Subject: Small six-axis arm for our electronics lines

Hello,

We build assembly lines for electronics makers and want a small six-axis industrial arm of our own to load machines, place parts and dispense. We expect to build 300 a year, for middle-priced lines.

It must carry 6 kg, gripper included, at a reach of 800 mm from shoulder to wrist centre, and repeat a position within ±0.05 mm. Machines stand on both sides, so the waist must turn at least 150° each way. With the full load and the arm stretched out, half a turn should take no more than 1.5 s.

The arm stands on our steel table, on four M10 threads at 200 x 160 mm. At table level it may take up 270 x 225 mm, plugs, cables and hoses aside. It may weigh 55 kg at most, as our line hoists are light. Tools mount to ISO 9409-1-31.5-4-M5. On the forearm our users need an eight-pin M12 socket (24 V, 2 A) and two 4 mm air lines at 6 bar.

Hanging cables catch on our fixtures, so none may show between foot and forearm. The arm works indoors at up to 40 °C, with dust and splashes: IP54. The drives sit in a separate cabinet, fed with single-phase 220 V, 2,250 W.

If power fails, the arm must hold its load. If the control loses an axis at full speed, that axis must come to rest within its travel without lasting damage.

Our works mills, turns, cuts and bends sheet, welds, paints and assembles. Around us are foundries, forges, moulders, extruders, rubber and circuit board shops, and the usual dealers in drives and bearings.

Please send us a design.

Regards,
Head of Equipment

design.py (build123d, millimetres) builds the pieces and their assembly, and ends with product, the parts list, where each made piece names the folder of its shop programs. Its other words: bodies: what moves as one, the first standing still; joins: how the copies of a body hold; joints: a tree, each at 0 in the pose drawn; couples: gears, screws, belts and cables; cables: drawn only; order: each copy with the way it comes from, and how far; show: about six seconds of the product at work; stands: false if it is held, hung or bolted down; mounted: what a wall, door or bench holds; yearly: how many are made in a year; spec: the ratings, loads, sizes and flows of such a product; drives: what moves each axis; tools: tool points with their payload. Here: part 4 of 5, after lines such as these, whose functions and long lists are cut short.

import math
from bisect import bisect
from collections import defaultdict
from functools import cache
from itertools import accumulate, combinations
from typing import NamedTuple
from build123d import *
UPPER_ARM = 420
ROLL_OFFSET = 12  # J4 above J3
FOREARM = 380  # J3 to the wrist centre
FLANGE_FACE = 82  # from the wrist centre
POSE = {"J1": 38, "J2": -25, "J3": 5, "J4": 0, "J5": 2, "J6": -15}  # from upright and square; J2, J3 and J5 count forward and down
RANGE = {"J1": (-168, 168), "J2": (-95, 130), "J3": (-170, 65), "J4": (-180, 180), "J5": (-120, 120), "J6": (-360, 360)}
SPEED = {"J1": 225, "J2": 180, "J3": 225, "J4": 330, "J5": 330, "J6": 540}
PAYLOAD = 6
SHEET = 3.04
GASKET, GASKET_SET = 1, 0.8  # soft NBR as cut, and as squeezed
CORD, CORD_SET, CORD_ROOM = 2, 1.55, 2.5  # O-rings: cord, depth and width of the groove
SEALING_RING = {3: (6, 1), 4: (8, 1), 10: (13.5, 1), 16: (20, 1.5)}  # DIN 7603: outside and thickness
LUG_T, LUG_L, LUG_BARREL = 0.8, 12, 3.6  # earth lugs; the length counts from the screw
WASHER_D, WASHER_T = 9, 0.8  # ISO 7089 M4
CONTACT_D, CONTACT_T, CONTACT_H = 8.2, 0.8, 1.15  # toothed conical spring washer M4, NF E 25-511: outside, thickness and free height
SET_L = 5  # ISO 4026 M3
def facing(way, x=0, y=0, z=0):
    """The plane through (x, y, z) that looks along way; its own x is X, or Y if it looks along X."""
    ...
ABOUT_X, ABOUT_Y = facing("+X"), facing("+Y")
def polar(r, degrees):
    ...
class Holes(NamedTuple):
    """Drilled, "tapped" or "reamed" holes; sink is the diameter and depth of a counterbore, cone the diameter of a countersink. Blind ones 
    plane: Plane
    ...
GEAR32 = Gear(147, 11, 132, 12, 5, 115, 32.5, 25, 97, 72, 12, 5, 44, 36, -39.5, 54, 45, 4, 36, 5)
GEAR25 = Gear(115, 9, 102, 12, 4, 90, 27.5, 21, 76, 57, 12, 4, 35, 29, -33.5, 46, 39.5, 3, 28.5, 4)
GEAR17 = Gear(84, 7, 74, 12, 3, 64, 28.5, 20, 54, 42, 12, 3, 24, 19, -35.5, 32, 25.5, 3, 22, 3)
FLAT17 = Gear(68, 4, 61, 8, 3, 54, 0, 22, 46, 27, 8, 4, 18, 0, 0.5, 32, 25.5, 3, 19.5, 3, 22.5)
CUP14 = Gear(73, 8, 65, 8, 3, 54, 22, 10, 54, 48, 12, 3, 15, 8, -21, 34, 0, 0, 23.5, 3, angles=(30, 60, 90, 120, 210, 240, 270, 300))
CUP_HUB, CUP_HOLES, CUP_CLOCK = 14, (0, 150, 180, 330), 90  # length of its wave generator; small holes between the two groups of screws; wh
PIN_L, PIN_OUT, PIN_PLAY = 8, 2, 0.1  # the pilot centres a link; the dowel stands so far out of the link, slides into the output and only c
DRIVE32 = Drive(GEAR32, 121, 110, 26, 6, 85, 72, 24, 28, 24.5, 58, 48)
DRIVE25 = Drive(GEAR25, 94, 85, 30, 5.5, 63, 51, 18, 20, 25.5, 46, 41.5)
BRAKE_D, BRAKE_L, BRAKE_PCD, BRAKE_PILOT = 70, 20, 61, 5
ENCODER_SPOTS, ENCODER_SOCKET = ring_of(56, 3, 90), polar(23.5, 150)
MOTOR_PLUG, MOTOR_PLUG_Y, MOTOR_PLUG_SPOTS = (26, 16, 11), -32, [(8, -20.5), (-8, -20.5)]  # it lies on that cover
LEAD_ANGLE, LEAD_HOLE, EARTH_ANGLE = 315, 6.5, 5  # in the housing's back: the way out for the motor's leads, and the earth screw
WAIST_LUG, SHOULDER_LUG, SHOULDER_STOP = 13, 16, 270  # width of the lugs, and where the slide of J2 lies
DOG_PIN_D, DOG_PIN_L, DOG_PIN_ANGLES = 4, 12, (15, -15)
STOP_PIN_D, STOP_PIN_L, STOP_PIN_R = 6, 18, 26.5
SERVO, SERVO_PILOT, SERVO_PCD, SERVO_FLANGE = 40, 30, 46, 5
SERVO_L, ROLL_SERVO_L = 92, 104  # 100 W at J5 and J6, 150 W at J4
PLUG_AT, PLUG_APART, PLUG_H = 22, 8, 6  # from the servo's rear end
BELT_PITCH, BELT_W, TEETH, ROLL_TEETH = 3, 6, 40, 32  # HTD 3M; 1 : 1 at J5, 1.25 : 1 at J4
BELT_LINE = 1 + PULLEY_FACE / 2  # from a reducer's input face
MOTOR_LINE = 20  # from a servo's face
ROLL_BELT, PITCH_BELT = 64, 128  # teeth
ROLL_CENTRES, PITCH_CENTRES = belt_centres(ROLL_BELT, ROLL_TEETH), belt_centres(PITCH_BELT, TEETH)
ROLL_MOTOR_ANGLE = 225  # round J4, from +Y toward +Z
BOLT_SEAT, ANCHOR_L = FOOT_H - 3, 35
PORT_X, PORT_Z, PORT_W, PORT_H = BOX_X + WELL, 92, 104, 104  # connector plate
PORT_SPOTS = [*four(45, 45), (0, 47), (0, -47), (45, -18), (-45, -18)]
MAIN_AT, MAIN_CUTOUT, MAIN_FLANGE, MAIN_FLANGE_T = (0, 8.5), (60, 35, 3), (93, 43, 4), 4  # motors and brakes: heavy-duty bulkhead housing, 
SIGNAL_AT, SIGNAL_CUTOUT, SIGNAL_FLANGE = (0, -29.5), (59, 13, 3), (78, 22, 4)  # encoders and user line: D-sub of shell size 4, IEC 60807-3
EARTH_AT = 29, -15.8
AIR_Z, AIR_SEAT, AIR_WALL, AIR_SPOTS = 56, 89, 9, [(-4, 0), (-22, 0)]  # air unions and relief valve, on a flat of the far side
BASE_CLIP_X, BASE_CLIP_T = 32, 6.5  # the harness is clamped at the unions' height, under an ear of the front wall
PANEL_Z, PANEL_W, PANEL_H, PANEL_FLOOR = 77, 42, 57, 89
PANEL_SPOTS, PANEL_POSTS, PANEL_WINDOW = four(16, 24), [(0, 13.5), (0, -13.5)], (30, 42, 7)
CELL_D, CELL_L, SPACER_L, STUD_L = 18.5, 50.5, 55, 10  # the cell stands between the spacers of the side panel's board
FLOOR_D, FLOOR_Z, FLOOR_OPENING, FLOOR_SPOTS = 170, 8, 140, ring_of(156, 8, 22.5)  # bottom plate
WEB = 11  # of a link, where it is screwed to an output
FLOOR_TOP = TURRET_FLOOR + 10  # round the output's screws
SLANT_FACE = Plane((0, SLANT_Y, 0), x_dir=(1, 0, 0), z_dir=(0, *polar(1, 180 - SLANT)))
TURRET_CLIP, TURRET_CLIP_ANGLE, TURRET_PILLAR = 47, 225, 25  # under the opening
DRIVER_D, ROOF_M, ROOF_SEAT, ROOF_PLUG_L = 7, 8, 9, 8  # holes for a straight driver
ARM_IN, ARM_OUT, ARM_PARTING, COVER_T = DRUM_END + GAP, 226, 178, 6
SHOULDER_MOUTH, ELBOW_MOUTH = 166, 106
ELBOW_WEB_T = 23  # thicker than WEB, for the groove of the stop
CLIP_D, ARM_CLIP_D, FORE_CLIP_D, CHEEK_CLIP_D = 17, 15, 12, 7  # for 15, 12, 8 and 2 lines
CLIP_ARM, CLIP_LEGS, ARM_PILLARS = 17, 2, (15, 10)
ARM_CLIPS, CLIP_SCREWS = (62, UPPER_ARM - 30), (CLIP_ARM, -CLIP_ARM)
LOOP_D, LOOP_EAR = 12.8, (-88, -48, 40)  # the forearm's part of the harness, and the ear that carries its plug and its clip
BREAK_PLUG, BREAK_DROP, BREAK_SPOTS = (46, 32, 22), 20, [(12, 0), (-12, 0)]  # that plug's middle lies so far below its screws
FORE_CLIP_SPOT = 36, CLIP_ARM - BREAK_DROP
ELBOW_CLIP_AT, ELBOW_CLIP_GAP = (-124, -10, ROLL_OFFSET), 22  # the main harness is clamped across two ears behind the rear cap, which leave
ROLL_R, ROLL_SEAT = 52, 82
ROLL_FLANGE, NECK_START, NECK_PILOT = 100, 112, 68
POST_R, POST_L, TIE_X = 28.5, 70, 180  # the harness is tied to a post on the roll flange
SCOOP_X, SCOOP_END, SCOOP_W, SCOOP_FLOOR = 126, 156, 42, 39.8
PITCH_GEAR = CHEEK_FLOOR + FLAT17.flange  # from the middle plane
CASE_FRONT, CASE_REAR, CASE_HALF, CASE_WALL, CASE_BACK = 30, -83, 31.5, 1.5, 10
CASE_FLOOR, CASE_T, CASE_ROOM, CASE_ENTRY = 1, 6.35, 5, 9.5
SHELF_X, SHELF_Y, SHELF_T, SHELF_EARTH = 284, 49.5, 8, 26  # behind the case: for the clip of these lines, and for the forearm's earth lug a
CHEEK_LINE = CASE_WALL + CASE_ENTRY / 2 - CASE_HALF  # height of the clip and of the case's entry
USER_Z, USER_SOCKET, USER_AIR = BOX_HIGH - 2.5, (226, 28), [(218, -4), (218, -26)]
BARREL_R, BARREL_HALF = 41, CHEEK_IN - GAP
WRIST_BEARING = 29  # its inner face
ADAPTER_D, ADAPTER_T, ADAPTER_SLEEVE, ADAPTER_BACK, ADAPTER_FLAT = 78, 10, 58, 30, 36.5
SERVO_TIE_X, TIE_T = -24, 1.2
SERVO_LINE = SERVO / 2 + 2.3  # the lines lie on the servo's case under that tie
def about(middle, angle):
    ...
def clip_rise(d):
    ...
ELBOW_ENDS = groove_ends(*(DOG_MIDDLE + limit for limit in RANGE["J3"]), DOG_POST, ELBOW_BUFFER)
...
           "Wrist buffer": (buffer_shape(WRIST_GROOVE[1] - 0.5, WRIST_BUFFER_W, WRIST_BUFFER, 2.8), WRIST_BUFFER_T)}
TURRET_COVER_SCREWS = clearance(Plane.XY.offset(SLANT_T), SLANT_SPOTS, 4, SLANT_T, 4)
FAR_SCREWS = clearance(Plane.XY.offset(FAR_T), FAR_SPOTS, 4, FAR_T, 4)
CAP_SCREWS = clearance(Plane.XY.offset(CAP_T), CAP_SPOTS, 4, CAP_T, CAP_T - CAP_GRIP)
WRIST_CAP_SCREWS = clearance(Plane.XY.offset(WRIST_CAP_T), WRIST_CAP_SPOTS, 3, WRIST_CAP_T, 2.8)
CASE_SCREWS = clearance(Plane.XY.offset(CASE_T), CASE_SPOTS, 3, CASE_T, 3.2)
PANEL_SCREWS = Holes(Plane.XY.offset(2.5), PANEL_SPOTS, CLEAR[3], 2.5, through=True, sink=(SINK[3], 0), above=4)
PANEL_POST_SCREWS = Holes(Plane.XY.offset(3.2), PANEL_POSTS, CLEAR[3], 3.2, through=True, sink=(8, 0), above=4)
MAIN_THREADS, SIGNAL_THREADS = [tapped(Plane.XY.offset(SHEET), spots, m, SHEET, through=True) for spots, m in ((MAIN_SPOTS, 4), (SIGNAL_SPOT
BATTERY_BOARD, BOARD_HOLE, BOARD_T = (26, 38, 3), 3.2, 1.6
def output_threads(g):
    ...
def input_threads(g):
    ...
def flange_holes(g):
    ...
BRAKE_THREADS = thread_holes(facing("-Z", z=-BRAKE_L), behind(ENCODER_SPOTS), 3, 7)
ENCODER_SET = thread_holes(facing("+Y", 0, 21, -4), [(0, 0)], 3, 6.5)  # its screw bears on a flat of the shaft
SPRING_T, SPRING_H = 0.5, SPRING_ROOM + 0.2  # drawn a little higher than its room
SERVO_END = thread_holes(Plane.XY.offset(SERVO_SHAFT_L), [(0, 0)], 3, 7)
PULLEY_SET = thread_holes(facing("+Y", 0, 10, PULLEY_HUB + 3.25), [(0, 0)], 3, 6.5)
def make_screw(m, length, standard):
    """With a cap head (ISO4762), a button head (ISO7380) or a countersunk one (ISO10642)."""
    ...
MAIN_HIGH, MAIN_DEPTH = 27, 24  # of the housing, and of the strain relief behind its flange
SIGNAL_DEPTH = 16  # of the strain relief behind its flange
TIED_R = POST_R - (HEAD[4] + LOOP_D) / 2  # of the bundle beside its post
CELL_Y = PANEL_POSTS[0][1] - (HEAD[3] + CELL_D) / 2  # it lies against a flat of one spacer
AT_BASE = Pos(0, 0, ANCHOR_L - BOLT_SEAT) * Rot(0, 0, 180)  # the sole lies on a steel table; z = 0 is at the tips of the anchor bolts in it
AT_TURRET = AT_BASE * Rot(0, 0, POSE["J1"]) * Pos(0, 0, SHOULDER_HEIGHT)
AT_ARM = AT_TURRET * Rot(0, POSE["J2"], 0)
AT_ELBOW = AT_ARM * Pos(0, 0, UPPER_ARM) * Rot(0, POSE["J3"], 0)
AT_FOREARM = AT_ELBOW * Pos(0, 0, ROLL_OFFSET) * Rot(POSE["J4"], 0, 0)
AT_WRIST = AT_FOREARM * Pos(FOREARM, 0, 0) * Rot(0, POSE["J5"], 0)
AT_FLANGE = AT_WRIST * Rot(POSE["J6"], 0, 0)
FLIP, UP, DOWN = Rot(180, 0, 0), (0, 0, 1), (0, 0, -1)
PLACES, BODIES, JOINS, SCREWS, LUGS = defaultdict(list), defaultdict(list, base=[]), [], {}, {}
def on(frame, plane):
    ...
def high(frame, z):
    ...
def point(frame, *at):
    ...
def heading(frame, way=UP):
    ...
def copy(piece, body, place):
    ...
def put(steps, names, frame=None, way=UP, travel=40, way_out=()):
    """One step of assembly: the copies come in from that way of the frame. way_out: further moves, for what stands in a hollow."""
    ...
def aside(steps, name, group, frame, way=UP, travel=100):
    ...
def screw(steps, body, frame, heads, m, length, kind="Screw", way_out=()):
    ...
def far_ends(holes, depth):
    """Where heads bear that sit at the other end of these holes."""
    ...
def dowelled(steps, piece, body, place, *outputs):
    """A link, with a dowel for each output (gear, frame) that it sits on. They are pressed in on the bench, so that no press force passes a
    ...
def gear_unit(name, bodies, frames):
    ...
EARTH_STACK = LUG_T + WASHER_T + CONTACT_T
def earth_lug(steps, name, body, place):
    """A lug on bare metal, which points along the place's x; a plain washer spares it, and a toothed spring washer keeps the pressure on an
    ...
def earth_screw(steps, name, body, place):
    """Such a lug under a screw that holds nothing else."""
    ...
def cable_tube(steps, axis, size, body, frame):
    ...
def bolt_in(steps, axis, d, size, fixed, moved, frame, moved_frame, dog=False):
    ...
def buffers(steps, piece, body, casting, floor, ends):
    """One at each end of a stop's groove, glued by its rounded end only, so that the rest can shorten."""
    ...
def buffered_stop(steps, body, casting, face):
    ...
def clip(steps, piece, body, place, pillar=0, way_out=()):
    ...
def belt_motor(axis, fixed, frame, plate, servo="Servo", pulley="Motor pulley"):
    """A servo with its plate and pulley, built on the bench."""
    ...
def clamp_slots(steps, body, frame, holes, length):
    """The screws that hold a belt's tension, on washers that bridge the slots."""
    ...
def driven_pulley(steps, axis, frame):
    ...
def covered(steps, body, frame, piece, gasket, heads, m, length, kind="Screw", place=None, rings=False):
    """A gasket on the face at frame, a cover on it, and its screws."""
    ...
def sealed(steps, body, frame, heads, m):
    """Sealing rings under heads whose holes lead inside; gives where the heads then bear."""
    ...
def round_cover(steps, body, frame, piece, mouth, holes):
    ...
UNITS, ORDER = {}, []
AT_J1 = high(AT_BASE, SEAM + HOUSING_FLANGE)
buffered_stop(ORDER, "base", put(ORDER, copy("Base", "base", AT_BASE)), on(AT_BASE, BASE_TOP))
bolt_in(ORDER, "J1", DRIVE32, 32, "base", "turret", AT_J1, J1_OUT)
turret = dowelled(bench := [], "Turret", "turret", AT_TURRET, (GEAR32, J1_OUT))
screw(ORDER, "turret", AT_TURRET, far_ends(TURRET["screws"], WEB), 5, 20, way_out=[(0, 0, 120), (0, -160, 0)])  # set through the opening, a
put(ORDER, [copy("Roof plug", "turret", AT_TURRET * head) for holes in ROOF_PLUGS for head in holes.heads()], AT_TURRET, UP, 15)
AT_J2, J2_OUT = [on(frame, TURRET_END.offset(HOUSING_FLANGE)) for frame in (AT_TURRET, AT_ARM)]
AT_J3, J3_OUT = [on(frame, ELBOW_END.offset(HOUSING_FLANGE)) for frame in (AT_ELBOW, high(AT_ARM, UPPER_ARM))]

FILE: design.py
buffered_stop(ORDER, "turret", turret, on(AT_TURRET, spun_by(TURRET_END, SHOULDER_STOP)))
bolt_in(ORDER, "J2", DRIVE32, 32, "turret", "upper arm", AT_J2, J2_OUT)
arm = dowelled(bench := [], "Upper arm", "upper arm", AT_ARM, (GEAR32, J2_OUT), (GEAR25, J3_OUT))
aside(ORDER, "upper arm with its dowels", bench, AT_J2, UP, 50)
screw(ORDER, "upper arm", AT_ARM, far_ends(ARM["shoulder_screws"], WEB), 5, 20)
buffers(ORDER, "Elbow buffer", "upper arm", arm, on(AT_ARM, ELBOW_STOP), [-end for end in ELBOW_ENDS[::-1]])

# elbow, with the drive of J4
AT_J4, J4_OUT = on(AT_ELBOW, ROLL_AXIS.offset(ROLL_SEAT)), on(AT_FOREARM, ABOUT_X.offset(ROLL_SEAT))
J4_IN = AT_J4 * Rot(0, 0, ROLL_MOTOR_ANGLE)
J4_BELT = high(J4_IN, GEAR17.low) * FLIP
J4_MOTOR = J4_BELT * Pos(ROLL_CENTRES, 0, BELT_LINE + MOTOR_LINE) * Rot(0, 180, 0) * Rot(0, 0, 270 - ROLL_MOTOR_ANGLE)
elbow_steps, bench = [], []
put(elbow_steps, copy("Elbow housing", "elbow", AT_ELBOW))
j4_gear = put(bench, gear_unit("J4 reducer", ("elbow", "forearm", "J4 input"), (AT_J4, J4_OUT, J4_IN)))
j4_pulley = driven_pulley(bench, "J4", J4_BELT)
aside(elbow_steps, "J4 reducer with its pulley", bench, AT_J4, UP, 80)
screw(elbow_steps, "elbow", AT_J4, flange_holes(GEAR17).heads(), 3, 16)
AT_ROLL = on(AT_FOREARM, ABOUT_X)
roll_tube = cable_tube(elbow_steps, "J4", 17, "forearm", J4_OUT)
dowelled(bench := [], "Roll flange", "forearm", AT_ROLL, (GEAR17, J4_OUT))
aside(elbow_steps, "roll flange with its dowel", bench, AT_J4, UP, 20)
screw(elbow_steps, "forearm", AT_ROLL, far_ends(ROLL_FLANGE_HOLES["screws"], ROLL_GRIP), 3, 12)
JOINS.append([put(elbow_steps, copy("Tube mouth", "forearm", high(J4_OUT, TUBES[17].low)), AT_J4, DOWN, 215), roll_tube, "press"])
elbow_steps.append({"group": "J4 motor", "steps": belt_motor("J4", "elbow", J4_MOTOR, "Motor bracket", "Roll servo", "Roll pulley")})
elbow_steps.append({"put": ["@J4 motor"], "path": [heading(AT_ELBOW, move) for move in ((0, -1, 0), (-22, 0, 0), (0, 0, 14), (0, -100, 0))]})
elbow_steps.append({"put": [copy("J4 belt", "elbow", high(J4_BELT, BELT_LINE))], "in_place": "wound"})  # it passes the 5 mm between the pulleys' flanges
clamp_slots(elbow_steps, "elbow", AT_ELBOW, ELBOW["pad_screws"], 12)
bolt_in(elbow_steps, "J3", DRIVE25, 25, "elbow", "upper arm", AT_J3, J3_OUT, dog=True)
aside(ORDER, "elbow", elbow_steps, AT_J3, DOWN, 50)
screw(ORDER, "upper arm", AT_ARM, far_ends(ARM["elbow_screws"], ELBOW_WEB_T), 4, 30)
post = put(ORDER, copy(f"Pillar {POST_L}", "forearm", AT_ROLL * ROLL_FLANGE_HOLES["post"].heads()[0] * Rot(0, 0, 30)), AT_J4, UP, 10)
ORDER.append({"put": [tie := copy("Cable tie", "forearm", high(AT_ROLL, TIE_X))], "in_place": "tied"})
JOINS.append([tie, post, "tie"])
put(ORDER, copy("Washer M4", "forearm", AT_ROLL * ROLL_FLANGE_HOLES["post"].heads(POST_L)[0]), AT_J4, UP, 10)  # it keeps the tie on the post
screw(ORDER, "forearm", AT_ROLL, ROLL_FLANGE_HOLES["post"].heads(POST_L + WASHER_T), 4, 8)

# forearm and wrist
AT_J5, J5_OUT = on(AT_FOREARM, facing("+Y", FOREARM, -PITCH_GEAR)), on(AT_WRIST, facing("+Y", y=-PITCH_GEAR))
J5_IN = AT_J5 * Rot(0, 0, 180)
J5_BELT = high(J5_IN, FLAT17.low) * FLIP
J5_MOTOR = J5_BELT * Pos(PITCH_CENTRES, 0, BELT_LINE - MOTOR_LINE)
AT_SLEEVE, AT_NOSE = on(AT_FOREARM, facing("+Y", FOREARM)), on(AT_WRIST, ABOUT_X)
AT_J6, J6_OUT, J6_MOTOR = high(AT_NOSE, ADAPTER_FACE), on(AT_FLANGE, spun_by(ABOUT_X.offset(ADAPTER_FACE), CUP_CLOCK)), high(AT_NOSE, ADAPTER_BACK)
fore_steps, bench = [], []
put(fore_steps, copy("Forearm", "forearm", AT_FOREARM))
buffers(bench, "Wrist buffer", "wrist", dowelled(bench, "Wrist body", "wrist", AT_WRIST, (FLAT17, J5_OUT)), on(AT_WRIST, WRIST["groove"].plane), WRIST_ENDS)
covered(bench, "wrist", on(AT_WRIST, WRIST_BACK), "Wrist cover", "Wrist gasket", WRIST_CAP_SCREWS.heads(), 3, 8)
aside(fore_steps, "wrist body with its cover", bench, AT_FOREARM, (1, 0, 0), 130)
j5_gear = put(fore_steps, gear_unit("J5 reducer", ("forearm", "wrist", "J5 input"), (AT_J5, J5_OUT, J5_IN)), AT_J5, DOWN, 40)
screw(fore_steps, "forearm", AT_J5, far_ends(flange_holes(FLAT17), FLAT17.flange), 3, 10)
screw(fore_steps, "wrist", AT_WRIST, WRIST["screws"].heads(), 4, 10)
at_bearing = high(AT_SLEEVE, WRIST_BEARING)
j5_outer, _ = put(fore_steps, [copy("Bearing outer ring", "wrist", at_bearing), copy("Bearing inner ring", "forearm", at_bearing)], AT_SLEEVE, UP, 35)
j5_seal = put(fore_steps, copy("Shaft seal", "wrist", high(AT_SLEEVE, BARREL_HALF - SEAL_B - 0.5)), AT_SLEEVE, UP, 30)
bench = []
sleeve = put(bench, copy("Support sleeve", "forearm", AT_SLEEVE))
stop_pin = put(bench, copy("Stop pin", "forearm", AT_SLEEVE * SLEEVE_PIN.places(-STOP_PIN_L)[0]), AT_SLEEVE, UP, 20)
aside(fore_steps, "support sleeve with its pin", bench, AT_SLEEVE, UP, 35)
screw(fore_steps, "forearm", AT_SLEEVE, SLEEVE_SCREWS.heads(), 3, 10, "Countersunk screw")
JOINS += [[j5_outer, "Wrist body-1", "press"], [j5_seal, "Wrist body-1", "press"], [stop_pin, sleeve, "press"]]
j5_pulley = driven_pulley(fore_steps, "J5", J5_BELT)
aside(fore_steps, "J5 motor", belt_motor("J5", "forearm", J5_MOTOR, "Motor plate"), J5_MOTOR, UP, 120)
fore_steps.append({"put": [copy("J5 belt", "forearm", high(J5_BELT, BELT_LINE))], "in_place": "wound"})
clamp_slots(fore_steps, "forearm", AT_FOREARM, FORK["ledge_screws"], 12)
at_user = AT_FOREARM * sealed(fore_steps, "forearm", AT_FOREARM, FORK["socket"].heads(), 16)[0]
put(fore_steps, copy("User socket", "forearm", at_user), at_user, UP, 20)
put(fore_steps, copy("Socket cap", "forearm", high(at_user, 4)), at_user, UP, 15)
put(fore_steps, [copy("Air union", "forearm", AT_FOREARM * place) for place in sealed(fore_steps, "forearm", AT_FOREARM, FORK["air"].heads(), 10)], at_user, UP, 25)
aside(ORDER, "forearm", fore_steps, AT_J4, UP, POST_L + 15)
for side in range(4):
    screw(ORDER, "forearm", AT_FOREARM * Rot(90 * side, 0, 0), far_ends(FORK["neck_screws"], SCOOP_X - NECK_START)[:3], 4, 25, "Painted screw", [(0, 40, 0)])

# J6. Its two lines hang out of the wrist's nose, and are plugged and tied to the servo there; as the drive slides in, they are drawn back and laid in a loop round J5, in their case.
bench = []
put(bench, copy("Wrist adapter", "wrist", AT_NOSE))
j6_motor = put(bench, [copy("Servo motor", "wrist", J6_MOTOR), copy("Servo rotor", "J6 rotor", J6_MOTOR)], AT_NOSE, DOWN, 40)
screw(bench, "wrist", AT_NOSE, far_ends(ADAPTER_HOLES["motor"], ADAPTER_FLOOR - ADAPTER_BACK + SERVO_FLANGE), 4, 12)
j6_gear = gear_unit("J6 reducer", ("wrist", "flange", "J6 rotor"), (AT_J6, J6_OUT, AT_J6))
for name in (copy("Shaft spacer", "J6 rotor", J6_MOTOR), j6_gear[2], copy("Shaft cap", "J6 rotor", J6_MOTOR)):  # the wave generator comes loose with its unit, and is fixed in the open
    put(bench, name, AT_NOSE, UP, 35)
screw(bench, "J6 rotor", J6_MOTOR, SHAFT_CAP_SCREW.heads(), 3, 8, "Countersunk screw")
put(bench, copy(f"O-ring {CUP14.body}", "wrist", high(AT_J6, -CORD_SET / 2)), AT_NOSE, UP, 10)
put(bench, j6_gear[:2], AT_NOSE, UP, 30)
bench.append({"put": [tie := copy("Servo tie", "wrist", high(AT_NOSE, SERVO_TIE_X))], "in_place": "tied"})

JOINS.append([tie, j6_motor[0], "tie"])
aside(ORDER, "J6 drive", bench, AT_NOSE, UP, 130)
screw(ORDER, "wrist", AT_J6, flange_holes(CUP14).heads(), 3, 25, "Painted screw")
AT_TOOL = on(AT_FLANGE, ABOUT_X)
dowelled(bench := [], "Tool flange", "flange", AT_TOOL, (CUP14, J6_OUT))
aside(ORDER, "tool flange with its dowel", bench, AT_TOOL, UP, 15)
screw(ORDER, "flange", AT_TOOL, TOOL["screws"].heads(), 3, 8)

# harness clips, then the covers
clip(ORDER, "Harness clip", "base", on(AT_BASE, BASE_CLIP))
clip(ORDER, "Harness clip", "turret", AT_TURRET * TURRET_CLIP_AT, TURRET_PILLAR, [(0, TURRET_CLIP - 15, 80), (*polar(160, 180 - TURRET_CLIP_ANGLE), 0)])
earth_screw(ORDER, "upper arm", "upper arm", AT_ARM * ARM["earth"].heads()[0] * Rot(0, 0, 90))
for y, z, pillar in zip((SHOULDER_HEADS, ELBOW_HEADS), ARM_CLIPS, ARM_PILLARS):
    clip(ORDER, "Arm clip", "upper arm", on(AT_ARM, facing("+Y", 0, y, z)), pillar)
clip(ORDER, "Arm clip", "elbow", on(AT_ELBOW, ELBOW_CLIP))
at_ear, at_shelf, at_case = on(AT_ELBOW, ELBOW_EAR), on(AT_FOREARM, FORK_SHELF), on(AT_FOREARM, CASE_SEAT)
put(ORDER, copy("Harness plug", "elbow", at_ear), at_ear, UP, 50)
put(ORDER, copy("Forearm clip", "elbow", at_ear * Pos(FORE_CLIP_SPOT[0], -BREAK_DROP) * Rot(0, 0, 90)), at_ear, UP, 50)
screw(ORDER, "elbow", AT_ELBOW, ELBOW["ear_screws"].heads(CLIP_LEGS), 4, 8)
put(ORDER, copy("Loop floor", "forearm", at_case), at_case, UP, 20)
put(ORDER, copy("Loop cover", "forearm", high(at_case, CASE_FLOOR)), at_case, UP, 20)
screw(ORDER, "forearm", high(at_case, CASE_FLOOR), CASE_SCREWS.heads(), 3, 10)
put(ORDER, copy("Loop clip", "forearm", at_shelf * Pos(0, -CHEEK_LINE) * Rot(0, 0, -90)), at_shelf, UP, 20)
screw(ORDER, "forearm", AT_FOREARM, FORK["clip"].heads(CLIP_LEGS), 4, 8)
earth_screw(ORDER, "forearm", "forearm", AT_FOREARM * FORK["earth"].heads()[0] * Rot(0, 0, 180))
for turn in (0, 180):
    side = AT_FOREARM * Rot(turn, 0, 0)
    covered(ORDER, "forearm", on(side, FORK_NEAR), "Forearm cover", "Forearm gasket", LID["screws"].heads(), 3, 10, "Bright screw", side)
covered(ORDER, "elbow", on(AT_ELBOW, ELBOW_BACK), "Elbow rear cap", "Rear cap gasket", CAP_SCREWS.heads(), 4, 12)
covered(ORDER, "elbow", on(AT_ELBOW, ELBOW_SIDE), "Elbow side cover", "Elbow gasket", FAR_SCREWS.heads(), 4, 10)
round_cover(ORDER, "upper arm", on(AT_ARM, facing("+Y", 0, ARM_OUT, UPPER_ARM)), "Elbow cover", ELBOW_MOUTH, ELBOW_COVER[1])
round_cover(ORDER, "upper arm", on(AT_ARM, ARM_SIDE), "Shoulder cover", SHOULDER_MOUTH, SHOULDER_COVER[1])
covered(ORDER, "turret", on(AT_TURRET, SLANT_FACE), "Turret cover", "Turret gasket", TURRET_COVER_SCREWS.heads(), 4, 10)

# base: connector plate, air unions, side panel with the battery, and bottom plate
AT_PORT, AT_PANEL, bench = on(AT_BASE, BASE_REAR.offset(GASKET_SET)), on(AT_BASE, BASE_PANEL.offset(GASKET_SET)), []
port = put(bench, copy("Connector plate", "base", AT_PORT))
JOINS.append([put(bench, copy("Clinch stud", "base", AT_PORT * Pos(*EARTH_AT, SHEET) * FLIP), AT_PORT, UP, 12), port, "press"])
covered(bench, "base", high(AT_PORT, SHEET), "Main socket", "Socket gasket", MAIN_THREADS.heads(MAIN_FLANGE_T - SHEET), 4, 8, "Bright screw")
covered(bench, "base", high(AT_PORT, SHEET), "Signal socket", "Signal gasket", SIGNAL_THREADS.heads(MAIN_FLANGE_T - SHEET), 3, 8, "Bright screw")
earth_lug(bench, "plate", "base", at_stud := AT_PORT * Pos(*EARTH_AT, 0) * FLIP * Rot(0, 0, 180))
put(bench, copy("Nut M4", "base", high(at_stud, EARTH_STACK)), AT_PORT, DOWN, 12)
covered(ORDER, "base", on(AT_BASE, BASE_REAR), ("connector plate", bench), "Connector gasket", [Pos(x, y, SHEET) for x, y in PORT_SPOTS], 4, 12, "Button screw", rings=True)
AT_AIR = on(AT_BASE, BASE_AIR)
put(ORDER, [copy("Air union", "base", AT_BASE * head) for head in sealed(ORDER, "base", AT_BASE, BASE["air"].heads(), 10)], AT_AIR, UP, 25)
put(ORDER, copy("Relief valve", "base", AT_BASE * sealed(ORDER, "base", AT_BASE, BASE["valve"].heads(), 16)[0]), AT_AIR, UP, 15)  # all links share one room: it vents a burst air line
AT_BOARD, AT_BATTERY, bench = high(AT_PANEL, -SPACER_L) * FLIP, AT_PANEL * Pos(0, CELL_Y, -SPACER_L / 2), []
put(bench, copy("Side panel", "base", AT_PANEL))
spacer, _ = put(bench, [copy("Spacer", "base", AT_PANEL * Pos(x, y, -SPACER_L)) for x, y in PANEL_POSTS], AT_PANEL, DOWN, 10)
screw(bench, "base", AT_PANEL, sealed(bench, "base", AT_PANEL, PANEL_POST_SCREWS.heads(), 3), 3, 8, "Painted button screw")
put(bench, copy("Battery board", "base", AT_BOARD), AT_PANEL, DOWN, 10)
screw(bench, "base", AT_BOARD, [Pos(x, y, BOARD_T) for x, y in PANEL_POSTS], 3, 6)
cell = put(bench, copy("Battery", "base", AT_BATTERY), AT_PANEL, (1, 0, 0), 35)
bench.append({"put": [tie := copy("Battery tie", "base", high(AT_PANEL, -SPACER_L / 2))], "in_place": "tied"})
JOINS += [[tie, cell, "tie"], [tie, spacer, "tie"]]
covered(ORDER, "base", on(AT_BASE, BASE_PANEL), ("side panel", bench), "Panel gasket", PANEL_SCREWS.heads(), 3, 8, "Painted button screw")
earth_screw(ORDER, "base", "base", AT_BASE * BASE["earth"].heads()[0] * Rot(0, 0, -45))
put(ORDER, copy("Screw plug", "base", AT_BASE * sealed(ORDER, "base", AT_BASE, BASE["plug"].heads(), 10)[0]), AT_PANEL, UP, 15)
covered(ORDER, "base", on(AT_BASE, BASE_UNDER.offset(-FLOOR_Z)), "Bottom plate", "Bottom gasket", [Pos(x, y, SHEET) for x, y in FLOOR_SPOTS], 4, 10, "Button screw")
ANCHORS = [screw(ORDER, "base", AT_BASE, [head], 10, ANCHOR_L, "Anchor bolt", [(0, 0, 10), (0, head.position.Y, 0)])[0] for head in BASE["bolts"].heads()]


# ---- harness.
# Each line is a bunch of fine-stranded, greased ETFE wires in a loose braid, as robot makers lay them: unlike a jacketed cable, it stands 180 degrees of twist in 250 mm.
MAIN_POWER, POWER = (6, "orange rubber"), (4.5, "orange rubber")  # screened: 4 x 0.75 + 2 x 0.25 mm2 for J1 to J3, 4 x 0.34 + 2 x 0.14 mm2 for J4 to J6
SIGNAL, USER, AIR = (3.5, "green rubber"), (4, "grey rubber"), (4, "blue plastic")  # three screened pairs of 0.14 mm2; 8 x 0.25 mm2; 4 x 2.5 tube
EARTH, EARTH_CORE, MOTOR_LEADS, LEAD_WIRE = (2.5, "yellow rubber"), (2, "yellow rubber"), (4, "black rubber"), (2, "black rubber")  # 1.5 and 0.75 mm2
LINES = {"J2 power": MAIN_POWER, "J3 power": MAIN_POWER, **{f"J{k} power": POWER for k in (4, 5, 6)}, **{f"J{k} encoder": SIGNAL for k in range(2, 7)}, "user": USER, "air 1": AIR, "air 2": AIR, "earth": EARTH, "arm earth": EARTH}
BUNDLE_D, ARM_BUNDLE_D, BEND = 18.2, 16.2, 24  # as the lines pack before a clip squeezes them; they fill half of the tubes' bores
BATTERY_PLUG, BACKUP_PLUG = (-6, 0), (6, 0)  # sockets on the board


def spots(body, frame, *corners):
    return [(body, Vector(point(frame, *corner))) for corner in corners]


def ringed(d, start, *names):
    """The places of lines that lie side by side inside a circle, from that angle on."""
    shares = [math.asin(LINES[name][0] / (d - LINES[name][0])) for name in names]
    return {name: polar((d - LINES[name][0]) / 2, start + 360 * (end - share / 2) / sum(shares)) for name, share, end in zip(names, shares, accumulate(shares))}


def packed(d, places, *without):
    """The places that these lines take when they are drawn together into a circle."""
    at = {name: complex(*place) for name, place in places.items() if name not in without}
    for _ in range(300):
        for a, b in combinations(at, 2):
            push = (at[a] - at[b]) / 2 * max((LINES[a][0] + LINES[b][0]) / 2 / abs(at[a] - at[b]) - 1, 0)
            at[a], at[b] = at[a] + push, at[b] - push
        at = {name: v * min((d - LINES[name][0]) / 2 / abs(v), 1) for name, v in at.items()}
    return {name: (v.real, v.imag) for name, v in at.items()}


class Bundle(NamedTuple):
    """Lines along a spine of named stations, which sets out along the frame's x. lays: the places of the lines, from each of these stations on."""
    frame: Location
    spine: dict
    lays: dict

    def lane(self, name, last):
        """The corners of one line, which keeps its place beside the spine round every bend."""
        stations = list(self.spine.values())
        ways = [(b[1] - a[1]).normalized() for a, b in zip(stations, stations[1:])]
        across, place, corners = [Vector(heading(self.frame, way)) for way in ((0, 1, 0), UP)], None, []
        for station, (body, at), before, after in zip(self.spine, stations, ways[:1] + ways, ways + ways[-1:]):
            middle, place = (before + after).normalized(), self.lays.get(station, {}).get(name, place)
            mitres = [v - before * (v.dot(middle) / before.dot(middle)) for v in across]
            corners.append((body, at + mitres[0] * place[0] + mitres[1] * place[1]))
            across = [v - after * v.dot(after) for v in mitres]
        return corners[:list(self.spine).index(last) + 1]


CLIP_LINES = [y + pillar + clip_rise(ARM_CLIP_D) for y, pillar in zip((SHOULDER_HEADS, ELBOW_HEADS), ARM_PILLARS)]
TURRET_LINE, ELBOW_LINE = FLOOR_TOP + TURRET_PILLAR + clip_rise(CLIP_D), ELBOW_CLIP_AT[0] - clip_rise(ARM_CLIP_D)
LOOP_LINE, BREAK_ENDS = (LOOP_EAR[1] - clip_rise(FORE_CLIP_D), LOOP_EAR[2] - BREAK_DROP), about(LOOP_EAR[0], BREAK_PLUG[0])
MAIN_BACK, SIGNAL_BACK = [PORT_X - SHEET - 2 * GASKET_SET + depth for depth in (MAIN_DEPTH, SIGNAL_DEPTH)]
MAIN_Z, SIGNAL_Z, FAN = PORT_Z - MAIN_AT[1], PORT_Z - SIGNAL_AT[1], (32, -48, AIR_Z)  # at the fan, the lines part for the two sockets and the air unions
MAIN_LAY = packed(BUNDLE_D, ringed(BUNDLE_D, 10, "J4 encoder", "J3 power", "J5 power", "arm earth", "air 1", "air 2", "J2 encoder", "J6 encoder", "J2 power", "J4 power") | ringed(9, 0, "J6 power", "J5 encoder", "earth", "user", "J3 encoder"))
ARM_LAY = packed(ARM_BUNDLE_D, MAIN_LAY, "J2 power", "J2 encoder", "arm earth")
FORE_LAY = packed(LOOP_D, ringed(LOOP_D, 50, "user", "earth", "air 1", "J5 power", "J6 encoder", "J6 power", "J5 encoder") | {"air 2": (0.1, 0)})
# A bundle is clamped on both sides of each joint, before any line but the upper arm's earth leaves it, and twists over the free length between: 275 mm at J1, 380 at J2, 365 at J3 and 250 at J4.
# The forearm's bundle unplugs in the elbow, so that the J4 belt comes off over its end.
MAIN = Bundle(AT_BASE, dict(zip(
    ("fan", "base 1", "base 2", "base clip", "base 3", "J1 in", "J1 out", "turret 1", "clip", "turret 2", "turret 3", "turret 4", "J2 in", "J2 out", "shoulder", "arm 1", "arm 2", "arm clip", "elbow", "J3 in", "J3 out", "loop 1", "servo 1", "servo 2", "loop 2", "elbow clip", "branch", "loop 3", "plug"),
    [*spots("base", AT_BASE, FAN, (64, *FAN[1:]), (64, 0, AIR_Z), (BASE_CLIP_X - 6, 0, AIR_Z), (0, 0, AIR_Z), (0, 0, 110)),
     *spots("turret", AT_TURRET, (0, 0, -135), (0, 0, TURRET_LINE), *((*polar(r, TURRET_CLIP_ANGLE), TURRET_LINE) for r in (TURRET_CLIP + 3, 78)), (-52, -42, -34), (0, -12, 0), (0, 26, 0)),
     *spots("upper arm", AT_ARM, (0, 165, 0), (0, CLIP_LINES[0], 0), (0, CLIP_LINES[0], 100), *((0, CLIP_LINES[1], z) for z in (UPPER_ARM - 80, ARM_CLIPS[1] + 5, UPPER_ARM)), (0, 160, UPPER_ARM)),
     *spots("elbow", AT_ELBOW, (0, 23, 0), (0, -2, 0), (-46, -2, ROLL_OFFSET), (-90, ELBOW_CLIP_AT[1] + 36, ROLL_OFFSET), *((ELBOW_LINE, ELBOW_CLIP_AT[1] + y, ROLL_OFFSET) for y in (36, 6, -4)), (ELBOW_LINE, LOOP_LINE[0], ROLL_OFFSET + 2), (BREAK_ENDS[0], LOOP_LINE[0], ROLL_OFFSET + 2))])),
    {"fan": MAIN_LAY, "shoulder": ARM_LAY})
POWER_TAIL = Bundle(AT_BASE, dict(zip(("fan", "bend 1", "bend 2", "socket"), spots("base", AT_BASE, FAN, (18, *FAN[1:]), (-38, -4, MAIN_Z), (MAIN_BACK, -4, MAIN_Z)))), MAIN.lays)
SIGNAL_TAIL = Bundle(AT_BASE, dict(zip(POWER_TAIL.spine, spots("base", AT_BASE, FAN, (-45, *FAN[1:]), (-45, -20, SIGNAL_Z + 3), (SIGNAL_BACK, -20, SIGNAL_Z + 3)))), MAIN.lays)
FORE = Bundle(AT_ELBOW, dict(zip(
    ("plug", "clip", "loop 4", "loop 5", "J4 in", "J4 out", "neck", "post", "tie", "branch"),
    [*spots("elbow", AT_ELBOW, (BREAK_ENDS[1], *LOOP_LINE), *((LOOP_EAR[0] + FORE_CLIP_SPOT[0] + x, *LOOP_LINE) for x in (6, 19)), (12, 0, ROLL_OFFSET), (32, 0, ROLL_OFFSET)),
     *spots("forearm", AT_FOREARM, (ROLL_OUTPUT, 0, 0), (130, 0, 0), (TIE_X - 11, TIED_R, 0), (TIE_X + 2, TIED_R, 0), (TIE_X + 12, TIED_R - 3, 0))])), {"plug": FORE_LAY})


def cable(kind, corners):
    """A cable along corners (body, point), bent round each of them as widely as the straights allow."""
    (d, finish), points = kind, [at for _, at in corners]
    ways, runs = zip(*(((b - a).normalized(), (b - a).length) for a, b in zip(points, points[1:])))
    turns = [0, *(math.tan(math.radians(a.get_angle(b)) / 2) for a, b in zip(ways, ways[1:])), 0]
    room = [(run - 0.5) / max(a + b, 1e-6) for run, a, b in zip(runs, turns, turns[1:])]
    through = [(corners[0][0], points[0], ways[0])]
    for k, (body, at) in list(enumerate(corners))[1:-1]:
        reach = turns[k] * min(room[k - 1], room[k], BEND)
        before, after = ways[k - 1], ways[k]
        crown = [(body, at + (after - before).normalized() * (reach * (math.hypot(1, turns[k]) - 1) / turns[k]), (before + after).normalized())] if turns[k] > 0.5 else []
        through += [(body, at - before * reach, before), *crown, (body, at + after * reach, after)] if reach > 0.2 else [(body, at, after)]
    through.append((corners[-1][0], points[-1], ways[-1]))
    through = [a for a, b in zip(through, through[1:]) if a is through[0] or (b[1] - a[1]).length > 2] + through[-1:]
    return {"d": d, "finish": finish, "through": [[body, [round(v, 2) for v in at], [round(v, 4) for v in way]] for body, at, way in through]}


def in_line(corners, frame, body, **to):
    """A corner that lies level with the last one, but for the coordinates named."""
    last = (frame.inverse() * Pos(corners[-1][1])).position
    return corners + spots(body, frame, (to.get("x", last.X), to.get("y", last.Y), to.get("z", last.Z)))


def at_plug(body, frame, d, *places):
    """Corners (x, y) at the height of a cartridge's plug."""
    return spots(body, frame, *((x, y, d.rear - MOTOR_PLUG[2] / 2 + 1) for x, y in places))


def to_motor(body, frame, d, run):
    return at_plug(body, frame, d, *((-MOTOR_PLUG[0] / 2 - x, MOTOR_PLUG_Y + 1) for x in (run, 0)))


def to_encoder(body, frame, d, drop):
    return spots(body, frame, *((*ENCODER_SOCKET, d.rear - 4 - z) for z in (drop, 0)))


def to_servo(body, frame, side, run):
    return spots(body, frame, *((SERVO / 2 + PLUG_H / 2, side * (PLUG_APART - 1), PLUG_AT - SERVO_L + 7 + z) for z in (run, 0)))


def behind_servo(side, run):
    """The plugs of the J4 servo lead out to the rear."""
    return spots("elbow", J4_MOTOR, *((SERVO / 2 + PLUG_H / 2, side * (PLUG_APART - 1), PLUG_AT - ROLL_SERVO_L - 7 - z) for z in (run, 0)))


def to_lug(name, run):
    return spots(*LUGS[name], *((LUG_L + x, 0, LUG_BARREL / 2) for x in (run, 0)))


def from_socket(y, z, run):
    return spots("base", AT_BASE, (MAIN_BACK, y, MAIN_Z + z), (MAIN_BACK + run, y, MAIN_Z + z))


def from_signal(y, run):
    return spots("base", AT_BASE, (SIGNAL_BACK, y, SIGNAL_Z), (SIGNAL_BACK + run, y, SIGNAL_Z))


def from_base(name, last):
    """A line from its socket into the main bundle."""
    return (SIGNAL_TAIL if LINES[name] in (SIGNAL, USER) else POWER_TAIL).lane(name, "socket")[:0:-1] + MAIN.lane(name, last)[1:]


def to_wrist(side):
    """Under the J5 motor to the clip in the cheek without a belt, once round J5 in its case, and through the support sleeve. The loop is drawn at mid travel:
    it slides on acetal only, has room to take up or give 57 mm as J5 turns, and lets the J6 drive out by 120 mm."""
    y, out = SHELF_Y + clip_rise(CHEEK_CLIP_D), 2 * (1 - side)  # side 1 is the inner line
    z, nose = CHEEK_LINE + 1.8 - out, CASE_FRONT - CASE_WALL - 7.5 + out
    loop = [(CASE_REAR, z), (nose, z), (nose, -z - 1), (-42 - out, -z - 1), (-42 - out, -9.5 - 1.5 * out), (2, 4.5 * side)]
    return [*spots("forearm", AT_FOREARM, (218, 16, -24 - out), (258, y, -24 - out), (SHELF_X - 8, y, z), (SHELF_X + 6, y, z), *((FOREARM + u, SLEEVE_END + CASE_ROOM / 2, v) for u, v in loop)),
            *spots("wrist", AT_WRIST, (2, SERVO_LINE, 4.5 * side), (ADAPTER_BACK + PLUG_AT + 7 - SERVO_L, SERVO_LINE, (PLUG_APART - 2) * side))]


def air_line(name, union, outlet):
    plugged, lane = 10 - SEALING_RING[10][1], MAIN.lane(name, "plug")
    return [cable(AIR, spots("base", AT_AIR, (*union, -plugged), (*union, -plugged - 11)) + in_line(lane[:1], AT_BASE, "base", x=union[0])[1:] + lane[1:]),
            cable(AIR, FORE.lane(name, "branch") + spots("forearm", AT_FOREARM, (*outlet, 3), (*outlet, USER_Z - plugged)))]


# Supply rails, all from the cabinet, which holds the mains breaker and the fuses. Motors, earth and brakes come through the main socket (18 phases on
# 20 contacts of 16 A, 12 brake cores on a module of their own); encoders, back-up and user line through the signal socket (46 cores and 6 screens on 62 contacts of 3 A):
#   motors    six three-phase outputs of the cabinet's servo drives, 220 V; rated and peak 4.2 and 13 A (J1, J2), 2.6 and 8 A (J3), 1.6 and 4.8 A (J4),
#             1.1 and 3.3 A (J5, J6): at most 5.6 A/mm2 rated. Each has its own orange line with three phases, an earth core and the brake's pair
#   earth     yellow leads from the main socket's earth terminal to a lug on connector plate, base, upper arm and forearm; the motors' earth cores end on a lug
#             of each cartridge (turret, elbow) and on the servos' cases. All meet again in the harness plug: 0.07 ohm to the wrist, the furthest link
#   brakes    24 V, 0.4 A each, switched by the cabinet's brake outputs; the stop button there opens the safety relay, which takes
#             the power off the drives and the brakes, so that the brakes close
#   encoders  5 V, 0.1 A each, with an RS-485 pair to its drive, in the green lines (J1 to J3: behind the brake; J4 to J6: in the servo)
#   back-up   3.6 V, 0.3 mA, from the battery through fuse and diode on the battery board to the signal socket, and on in each green line
#   user      24 V, 2 A and six signals in the grey line to the socket on the forearm; two air lines to 7 bar, open at both ends
# The board's plugs and the small tie beside each plug are not drawn
CABLES = [
    cable(MAIN_POWER, from_socket(-18, 6, 9) + to_motor("base", AT_J1, DRIVE32, 10)),
    cable(SIGNAL, from_signal(14, 17) + spots("base", AT_BASE, (-46, 34, 80)) + to_encoder("base", AT_J1, DRIVE32, 14)),
    cable(MAIN_POWER, from_base("J2 power", "turret 2") + spots("turret", AT_TURRET, (-66, -36, -16)) + to_motor("turret", AT_J2, DRIVE32, 44)),
    cable(SIGNAL, from_base("J2 encoder", "turret 3") + to_encoder("turret", AT_J2, DRIVE32, 20)),
    cable(MAIN_POWER, in_line(from_base("J3 power", "branch"), AT_ELBOW, "elbow", y=-38) + spots("elbow", AT_ELBOW, (-84, -28, 22)) + to_motor("elbow", AT_J3, DRIVE25, 36)),
    cable(SIGNAL, in_line(from_base("J3 encoder", "branch"), AT_ELBOW, "elbow", y=-34) + spots("elbow", AT_ELBOW, (-104, -26, -16), (-88, 0, -24)) + to_encoder("elbow", AT_J3, DRIVE25, 18)),
    *(cable(LINES[name], in_line(from_base(name, "branch"), AT_ELBOW, "elbow", y=y) + behind_servo(side, 16)) for name, side, y in (("J4 power", 1, -40), ("J4 encoder", -1, -30))),
    *(cable(LINES[name], from_base(name, "plug")) for name in FORE_LAY if LINES[name] is not AIR),
    cable(POWER, FORE.lane("J5 power", "branch") + to_servo("forearm", J5_MOTOR, 1, 26)),
    cable(SIGNAL, FORE.lane("J5 encoder", "branch") + to_servo("forearm", J5_MOTOR, -1, 26)),
    cable(POWER, FORE.lane("J6 power", "branch") + to_wrist(1)),
    cable(SIGNAL, FORE.lane("J6 encoder", "branch") + to_wrist(-1)),
    *air_line("air 1", AIR_SPOTS[0], USER_AIR[1]), *air_line("air 2", AIR_SPOTS[1], USER_AIR[0]),
    cable(USER, FORE.lane("user", "branch") + spots("forearm", AT_FOREARM, (*USER_SOCKET, 17), (*USER_SOCKET, USER_Z + SEALING_RING[16][1] - 12))),
    cable(EARTH, from_socket(12, 8, 10) + spots("base", AT_BASE, (MAIN_BACK + 10, 9, PORT_Z - EARTH_AT[1])) + to_lug("plate", 8)),
    cable(EARTH, from_socket(24, -12, 16) + to_lug("base", 12)),
    cable(EARTH, from_base("arm earth", "shoulder") + spots("upper arm", AT_ARM, (32, 196, -38)) + to_lug("upper arm", 30)),
    cable(EARTH, FORE.lane("earth", "branch") + spots("forearm", AT_FOREARM, (216, 14, SHELF_EARTH - 2), (246, 14, SHELF_EARTH)) + to_lug("forearm", 14)),
    cable(LEAD_WIRE, spots("base", AT_BATTERY, *((x, 0, 4 - CELL_L / 2) for x in (-CELL_D / 2, -19))) + spots("base", AT_BOARD, (-19, 0, 15), *((*BATTERY_PLUG, BOARD_T + z) for z in (13.4, 0)))),
    cable(LEAD_WIRE, from_signal(25, 10) + spots("base", AT_BASE, (-54, 44, 100), (-40, 54, 36), (45, 50, 40), (42, 36, 84), (24, 17, PANEL_Z + 2)) + spots("base", AT_BOARD, *((*BACKUP_PLUG, BOARD_T + z) for z in (15, 0))))]  # its loop lets the panel out by 120 mm
for axis, body, frame, d in (("J1", "base", AT_J1, DRIVE32), ("J2", "turret", AT_J2, DRIVE32), ("J3", "elbow", AT_J3, DRIVE25)):  # from each motor plug to the windings, the brake and the earth lug
    end, leads, brake, earth = MOTOR_PLUG[0] / 2, polar(d.lead_r, LEAD_ANGLE), (20, MOTOR_PLUG_Y - 5), (32, MOTOR_PLUG_Y + 6.5)
    CABLES += [cable(MOTOR_LEADS, at_plug(body, frame, d, (end, leads[1]), leads) + spots(body, frame, (*leads, d.winding_end))),
               cable(LEAD_WIRE, at_plug(body, frame, d, (end, brake[1]), brake) + spots(body, frame, *((brake[0] * k, brake[1] * k, d.back - 12) for k in (1, BRAKE_D / 2 / math.hypot(*brake))))),
               cable(EARTH_CORE, at_plug(body, frame, d, (end, earth[1]), earth) + spots(body, frame, (*earth, d.encoder_end + 10)) + to_lug(axis, 6.6))]


# ---- the product
GREEN = "#8fe03c paint"
CAST, BAR = "aluminium A356", "aluminium 6061-T6"  # the foundry heat treats the castings to T6, which is no step of their plans


def made(name, material, finish, **more):
    return {name: {"folder": name.lower().replace(" ", "_"), "material": material, "finish": finish, **more}}


def bought(name, what, material, finish, grams, threads=(), **more):
    return {name: {"bought": what, "material": material, "finish": finish, "grams": grams, **({"threads": list(threads)} if threads else {}), **more}}


def thread(male, d, pitch, low, high):
    return {"male": male, "d": d, "pitch": pitch, "from": [0, 0, high], "to": [0, 0, low]}


def reducer(axis, g, what, grams, finish="grey steel"):
    what = "strain wave reducer, " + what
    return (bought(f"{axis} reducer housing", what, "alloy steel", finish, grams[0]) | bought(f"{axis} reducer output", what, "bearing steel", "bright steel", grams[1], output_threads(g).threads())
            | bought(f"{axis} reducer input", what, "alloy steel", "bright steel", grams[2], input_threads(g).threads() if g.in_m else ()))


def frameless(size, what, grams):
    """grams: of the stack with the copper in its slots, of the end windings, and of the rotor."""
    what = "frameless servo motor " + what
    return (bought(f"Motor stator {size}", what, "laminated silicon steel", "steel", grams[0]) | bought(f"Motor windings {size}", what, "copper, potted", "copper", grams[1])
            | bought(f"Motor rotor {size}", what, "steel ring with neodymium magnets", "nickel", grams[2]))


SERVO_NAME = "AC servo motor 100 W, 220 V, 0.32 N m, 1.1 A, 6000 rpm, 40 frame, with keyed and tapped shaft, shaft seal, 24 V brake and multi-turn absolute encoder"
ROLL_SERVO_NAME = "AC servo motor 150 W, 220 V, 0.48 N m, 1.6 A, 6000 rpm, 40 frame, with keyed and tapped shaft, shaft seal, 24 V brake and multi-turn absolute encoder"

ENCODER_NAME = "inductive hollow-shaft kit encoder for servo motors, bore 30, absolute, 20 bit, with a battery-backed 16 bit turn counter, 6000 rpm, 5 V, RS-485"
BRAKE_NAME = "spring-applied hollow-shaft brake 3.2 N m, 24 V, 9 W"
BEARING_NAME = "ball bearing 6806-2RS, 30 x 42 x 7"
O_RINGS = [GEAR32.body, GEAR25.body, CUP14.body, SHOULDER_MOUTH - 4, ELBOW_MOUTH - 4]
SCREW_FINISH = {"Painted screw": GREEN, "Bright screw": "zinc steel", "Button screw": "zinc steel", "Painted button screw": GREEN}
PIECES = {}
for entry in (
        *(made(name, CAST, GREEN) for name in ("Base", "Turret", "Upper arm", "Elbow housing", "Forearm", "Forearm cover", "Wrist body")),
        *(made(name, BAR, GREEN) for name in ("Shoulder cover", "Elbow cover", "Elbow side cover", "Turret cover", "Elbow rear cap", "Wrist cover", "Side panel", "Roll flange", "Wrist adapter")),
        *(made(name, BAR, "aluminium") for name in ("Motor housing 32", "Motor housing 25", "Encoder cover", "Tube flange 32", "Tube flange 25", "Tube flange 17", "Driven pulley")),
        *(made(name, "steel C45", "bright steel") for name in ("Rotor shaft 32", "Rotor shaft 25", "Shaft spacer", "Shaft cap")),
        *(made(name, "steel C45", "blackened steel") for name in ("Support sleeve", "Tool flange")),
        *(made(name, "alloy steel 42CrMo4", "blackened steel") for name in ("Stop slide", "Stop dog")),
        *(made(f"Cable tube {size}", "stainless steel 304", "bright steel") for size in TUBES),
        *(made(name, "TPU", "amber plastic") for name in BUFFERS),
        *(made(name, "acetal (POM)", "white plastic") for name in ("Tube guide", "Tube mouth", "Loop floor", "Loop cover")),
        made("Connector plate", "steel DC01", GREEN), *(made(name, "steel DC01", "zinc steel") for name in ("Bottom plate", "Motor plate", "Motor bracket", "Stop cover")),
        *(made(f"{name} gasket", "rubber NBR", "black rubber") for name in ("Connector", "Socket", "Signal", "Panel", "Bottom", "Turret", "Elbow", "Rear cap", "Wrist", "Forearm")),
        made("Battery board", "FR4", "green"),
        reducer("J1", GEAR32, "high-torque hollow hat unit size 32, 80 to 1, 153 N m, 395 peak, with crossed roller bearing", (3060, 900, 400)),
        reducer("J2", GEAR32, "high-torque hollow hat unit size 32, 100 to 1, 178 N m, 433 peak, with crossed roller bearing", (3060, 900, 400)),
        reducer("J3", GEAR25, "high-torque hollow hat unit size 25, 80 to 1, 82 N m, 178 peak, with crossed roller bearing and two dowel holes in its flange", (1428, 420, 200)),
        reducer("J4", GEAR17, "high-torque hollow hat unit size 17, 80 to 1, 29 N m, 56 peak, with crossed roller bearing", (680, 200, 120)),
        reducer("J5", FLAT17, "flat unit size 17, 80 to 1, 16 N m, 37 peak, with input flange and crossed roller bearing", (180, 145, 55)),
        reducer("J6", CUP14, "cup unit size 14, 50 to 1, 5.4 N m, 18 peak, with crossed roller bearing", (350, 170, 40), GREEN),
        frameless(32, f"{DRIVE32.stator} x {DRIVE32.stack}, 220 V, 2.4 N m continuous in a closed joint, 4.2 A, up to 3000 rpm", (692, 165, 322)),
        frameless(25, f"{DRIVE25.stator} x {DRIVE25.stack}, 220 V, 1.4 N m continuous in a closed joint, 2.6 A, up to 3000 rpm", (541, 97, 240)),
        bought("Brake", BRAKE_NAME, "steel", "zinc steel", 340, BRAKE_THREADS.threads()), bought("Brake disc", BRAKE_NAME, "steel", "dark grey steel", 50),
        bought("Encoder stator", ENCODER_NAME, "aluminium and FR4", "aluminium", 45), bought("Encoder rotor", ENCODER_NAME, "aluminium and FR4", "aluminium", 18, ENCODER_SET._replace(depth=6).threads()),
        bought("Bearing outer ring", BEARING_NAME, "bearing steel", "ground steel", 15), bought("Bearing inner ring", BEARING_NAME, "bearing steel", "ground steel", 10),
        bought("Wave spring", f"bearing preload wave spring for a 42 mm bore, three waves, {SPRING_T} thick, 2.25 free, 60 N at 1", "spring steel", "steel", 1.3, flexible=True),
        bought("Shaft seal", "rotary shaft seal 32 x 42 x 4, NBR", "rubber NBR", "black rubber", 4),
        bought("Servo motor", SERVO_NAME, "aluminium and steel", "black paint", 470), bought("Servo rotor", SERVO_NAME, "steel", "bright steel", 100, SERVO_END.threads()),
        bought("Roll servo motor", ROLL_SERVO_NAME, "aluminium and steel", "black paint", 540), bought("Roll servo rotor", ROLL_SERVO_NAME, "steel", "bright steel", 125, SERVO_END.threads()),
        *(bought(name, f"timing pulley HTD 3M, {teeth} teeth, 6 mm belt, bore 8, keyway", "aluminium 6061", "aluminium", grams, PULLEY_SET._replace(depth=6).threads()) for name, teeth, grams in (("Motor pulley", TEETH, 32), ("Roll pulley", ROLL_TEETH, 21))),
        *(bought(f"{axis} belt", f"timing belt HTD 3M, 6 wide, endless, {teeth * BELT_PITCH} long, {teeth} teeth", "rubber", "black rubber", round(teeth * 0.04, 1), flexible=True) for axis, teeth in (("J4", ROLL_BELT), ("J5", PITCH_BELT))),
        bought("Motor plug", "keyed, latched in-line plugs on a screw-on holder, 4.2 mm pitch, high-current crimp contacts, 600 V, 13 A: 4 poles for phases and earth, and apart from them 2 for the brake", "PA66", "white plastic", 6),
        bought("Harness plug", "keyed, latched in-line plugs on a screw-on holder, 3 mm pitch, crimp contacts, 600 V, 5 A: two of 6 poles and one of 20, with an earth tab and two 4 mm push-in unions", "PA66", "black plastic", 35),
        bought("Lead bush", "push-in rubber bush for a 4 mm lead", "rubber NBR", "black rubber", 0.3), bought("Earth lug", "crimp ring terminal M4, tinned copper, 0.5 to 1.5 mm2", "copper", "tin", 0.6),
        bought("Relief valve", "enclosure relief valve M16 x 1.5, 8 mm bore, opens at 0.1 bar, IP67 when shut", "brass", "nickel", 22, [thread(True, 16, 1.5, -10, 0)]),
        bought("Roof plug", "taper screw plug DIN906 M8x1, steel, hexagon socket 4", "mild steel S235", GREEN, 2.6, [thread(True, ROOF_M, 1, -ROOF_PLUG_L, 0)]),
        bought("Main socket", "heavy-duty bulkhead connector size 10 B with locking lever, seal and strain relief, IP65, 500 V, 16 A: keyed frame with earth, a crimp module of 20 power contacts and one of 12 for the brakes", "aluminium and polycarbonate", "grey", 210),
        bought("Signal socket", "high-density D-sub panel connector, 62 crimp contacts, 60 V, 3 A, in a sealed die-cast frame with screw posts and strain relief, IP67", "zinc and PBT", "nickel", 60),
        bought("User socket", "panel socket M12, 8 pins, 30 V, 2 A, M16 x 1.5", "brass", "black", 22, [thread(True, 16, 1.5, -9, 0), thread(True, 12, 1, 4, 13)]),
        bought("Socket cap", "screw cap for M12 sockets", "PA66", "black plastic", 2, [thread(False, 12, 1, 0, 9)]),
        bought("Air union", "push-in bulkhead union for 4 mm tube, M10 x 1", "brass", "nickel", 9, [thread(True, 10, 1, -12, 0)]),
        bought("Screw plug", "screw plug DIN908 M10x1, steel, hexagon socket 5", "mild steel S235", "blackened steel", 7.3, [thread(True, 10, 1, -8, -1.5)]),
        *(bought(f"Pillar {length}", f"pillar M4, {length} long, with stud", "brass", "brass", round(1 + 0.25 * length, 1), [thread(True, 4, 0.7, -8, 0), thread(False, 4, 0.7, 2, length)]) for length in (*ARM_PILLARS, TURRET_PILLAR, POST_L)),
        bought("Spacer", f"board pillar M3, {SPACER_L} long, tapped through", "brass", "brass", 9, [thread(False, 3, 0.5, 0, SPACER_L)]),
        *(bought(f"{name} clip", f"cushioned {holes}-hole cable clamp {d} mm, M4", "zinc steel", "zinc steel", grams)
          for name, holes, d, grams in (("Harness", "two", CLIP_D, 11), ("Arm", "two", ARM_CLIP_D, 10), ("Forearm", "one", FORE_CLIP_D, 7), ("Loop", "one", CHEEK_CLIP_D, 5))),
        *(bought(f"{name} tie", "nylon tie, 3.6 wide", "PA66", "black plastic", grams, flexible=True) for name, grams in (("Cable", 0.4), ("Servo", 0.9), ("Battery", 0.5))),
        bought("Battery", "lithium thionyl chloride primary cell ER18505, 3.6 V, 4 Ah, with lead and keyed plug", "steel", "violet plastic", 30),
        {"Set screw": {"bought": f"ISO4026 M3x{SET_L}"}, "Clinch stud": {"bought": f"STUD M4x{STUD_L}"}, "Nut M4": {"bought": "ISO4032 M4"}, "Washer M4": {"bought": "ISO7089 M4"}},
        bought("Stop pin", f"hardened dowel pin {STOP_PIN_D} m6 x {STOP_PIN_L}, steel, ISO 8734", "hardened steel, 60 HRC", "ground steel", 4),
        bought("Dog pin", f"hardened dowel pin {DOG_PIN_D} m6 x {DOG_PIN_L}, steel, ISO 8734", "hardened steel, 60 HRC", "ground steel", 1.2),
        bought("Contact washer", f"toothed conical spring washer M4, NF E 25-511, 4.1 x {CONTACT_D} x {CONTACT_T}, {CONTACT_H} free", "spring steel", "zinc steel", 0.25, flexible=True),
        *(bought(f"Sealing ring {m}", f"soft copper sealing ring for M{m}, {od} across, {t} thick", "copper", "copper", round(0.007 * (od * od - m * m) * t, 1)) for m, (od, t) in SEALING_RING.items()),
        {f"Dowel {d}": {"bought": f"ISO2338 {d}x{PIN_L}"} for d in (3, 4, 5)},
        {f"O-ring {d}": {"bought": f"ORING {d}x{CORD}", "material": "rubber NBR", "finish": "black rubber"} for d in O_RINGS},
        {name: {"bought": f"{standard} M{m}x{length}", "finish": SCREW_FINISH.get(name.rpartition(" ")[0], "blackened steel")} for name, (m, length, standard) in SCREWS.items()}):
    PIECES |= entry

# Fine threads that are planned in the made pieces; those in the turret's curved roof are whole for half of a plug's length.
for name, features in (("Base", BASE.values()), ("Turret", [holes._replace(depth=ROOF_PLUG_L / 2) for holes in ROOF_PLUGS]), ("Forearm", FORK.values())):
    PIECES[name]["threads"] = [t for f in features if isinstance(f, Holes) and f.kind == "tapped" and f.pitch for t in f.threads()]

# Rated and peak torque: the smaller of motor x ratio x 0.7 and the reducer's own limit; a motor's peak is three times its rating.
# J4's sealed hollow reducer drags 0.3 N m at its input, so its rating is (0.48 x 1.25 x 0.95 - 0.3) x 80 x 0.8 = 17 N m; full speed is 5500 rpm at the motor.
AXES = {"J1": ("base", "turret", AT_J1, 80, 134, 395), "J2": ("turret", "upper arm", AT_J2, 100, 168, 433), "J3": ("upper arm", "elbow", AT_J3, 80, 78, 178),
        "J4": ("elbow", "forearm", AT_J4, 80, 17, 56), "J5": ("forearm", "wrist", AT_J5, 80, 16, 37), "J6": ("wrist", "flange", AT_J6, 50, 5.4, 18)}
UNITS["J4"] |= dict(mesh=j4_gear[:0:-1], driven=j4_pulley)
UNITS["J5"] |= dict(mesh=j5_gear[:0:-1], driven=j5_pulley)
UNITS["J6"] = dict(motor=j6_motor, mesh=j6_gear[:0:-1])


def hinge(name, fixed, moves, frame, axis=None, **more):
    return {"name": name, "type": "hinge", "on": fixed, "moves": moves, "at": point(frame, 0, 0, 0), "axis": heading(axis or frame), **more}


JOINTS, COUPLES, DRIVES = [], [], []
for axis, (fixed, moves, frame, ratio, rated, peak) in AXES.items():
    unit, carrier = UNITS[axis], moves if axis == "J3" else fixed  # the elbow carries its own drive
    first = f"{axis} input" if "pulley" in unit else f"{axis} rotor"
    JOINTS += [hinge(axis, fixed, moves, frame, range=[limit - POSE[axis] for limit in RANGE[axis]]), hinge(first, carrier, first, frame)]
    COUPLES.append({"follows": first, "drive": axis, "ratio": ratio if axis == "J3" else -ratio, "between": unit["mesh"], "unit": True})
    if "pulley" in unit:
        JOINTS.append(hinge(f"{axis} rotor", carrier, f"{axis} rotor", unit["motor_frame"], frame))
        COUPLES.append({"follows": f"{axis} rotor", "drive": first, "between": [unit["pulley"], unit["driven"]], "belt": f"{axis} belt-1"})
    DRIVES.append({"joint": axis, "by": unit["motor"], "rated": rated, "peak": peak, "speed": SPEED[axis], "brake": True})


def pose(seconds, **angles):
    return {"move": {axis: angle - POSE[axis] for axis, angle in angles.items()}, "seconds": seconds}


product = {
    "name": "Six-axis industrial arm, 6 kg",
    "yearly": 300,
    "pieces": PIECES,
    "bodies": dict(BODIES),
    "joins": JOINS,
    "joints": JOINTS,
    "couples": COUPLES,
    "drives": DRIVES,
    "tools": [{"on": "Tool flange-1", "at": point(AT_FLANGE, FLANGE_FACE, 0, 0), "payload_kg": PAYLOAD}],
    "cables": CABLES,
    "order": ORDER,
    "show": [
        pose(1.3, J1=80, J2=25, J3=5, J5=60), pose(0.6, J2=42, J3=12, J5=36), pose(0.6, J2=20, J3=0, J5=70),
        pose(1.5, J1=-95, J4=90, J5=-60, J6=180), pose(0.8, J2=42, J3=12, J4=0, J5=36, J6=90), pose(1.4, **POSE)],
    "stands": False,
    "mounted": ["Base-1", *ANCHORS],  # the bolts' threads go into the table
    "spec": {"grams": 43000,
             "volts": 220, "watts": 2250, "ip": 54, "mates": [["Tool flange-1", "PCD 31.5"]]},
}

if __name__ == "__main__":
    def copies(piece, shape):
        return [place * shape for place in PLACES[piece]]

    def screws(piece):
        return copies(piece, make_screw(*SCREWS[piece]))

    assembly = Compound(children=[
        *copies("Base", make_base()),  # Base
        *copies("Turret", make_turret()),  # Turret
        *copies("Upper arm", make_upper_arm()),  # Upper arm
        *copies("Elbow housing", make_elbow_housing()),  # Elbow housing
        *copies("Forearm", make_forearm()),  # Forearm
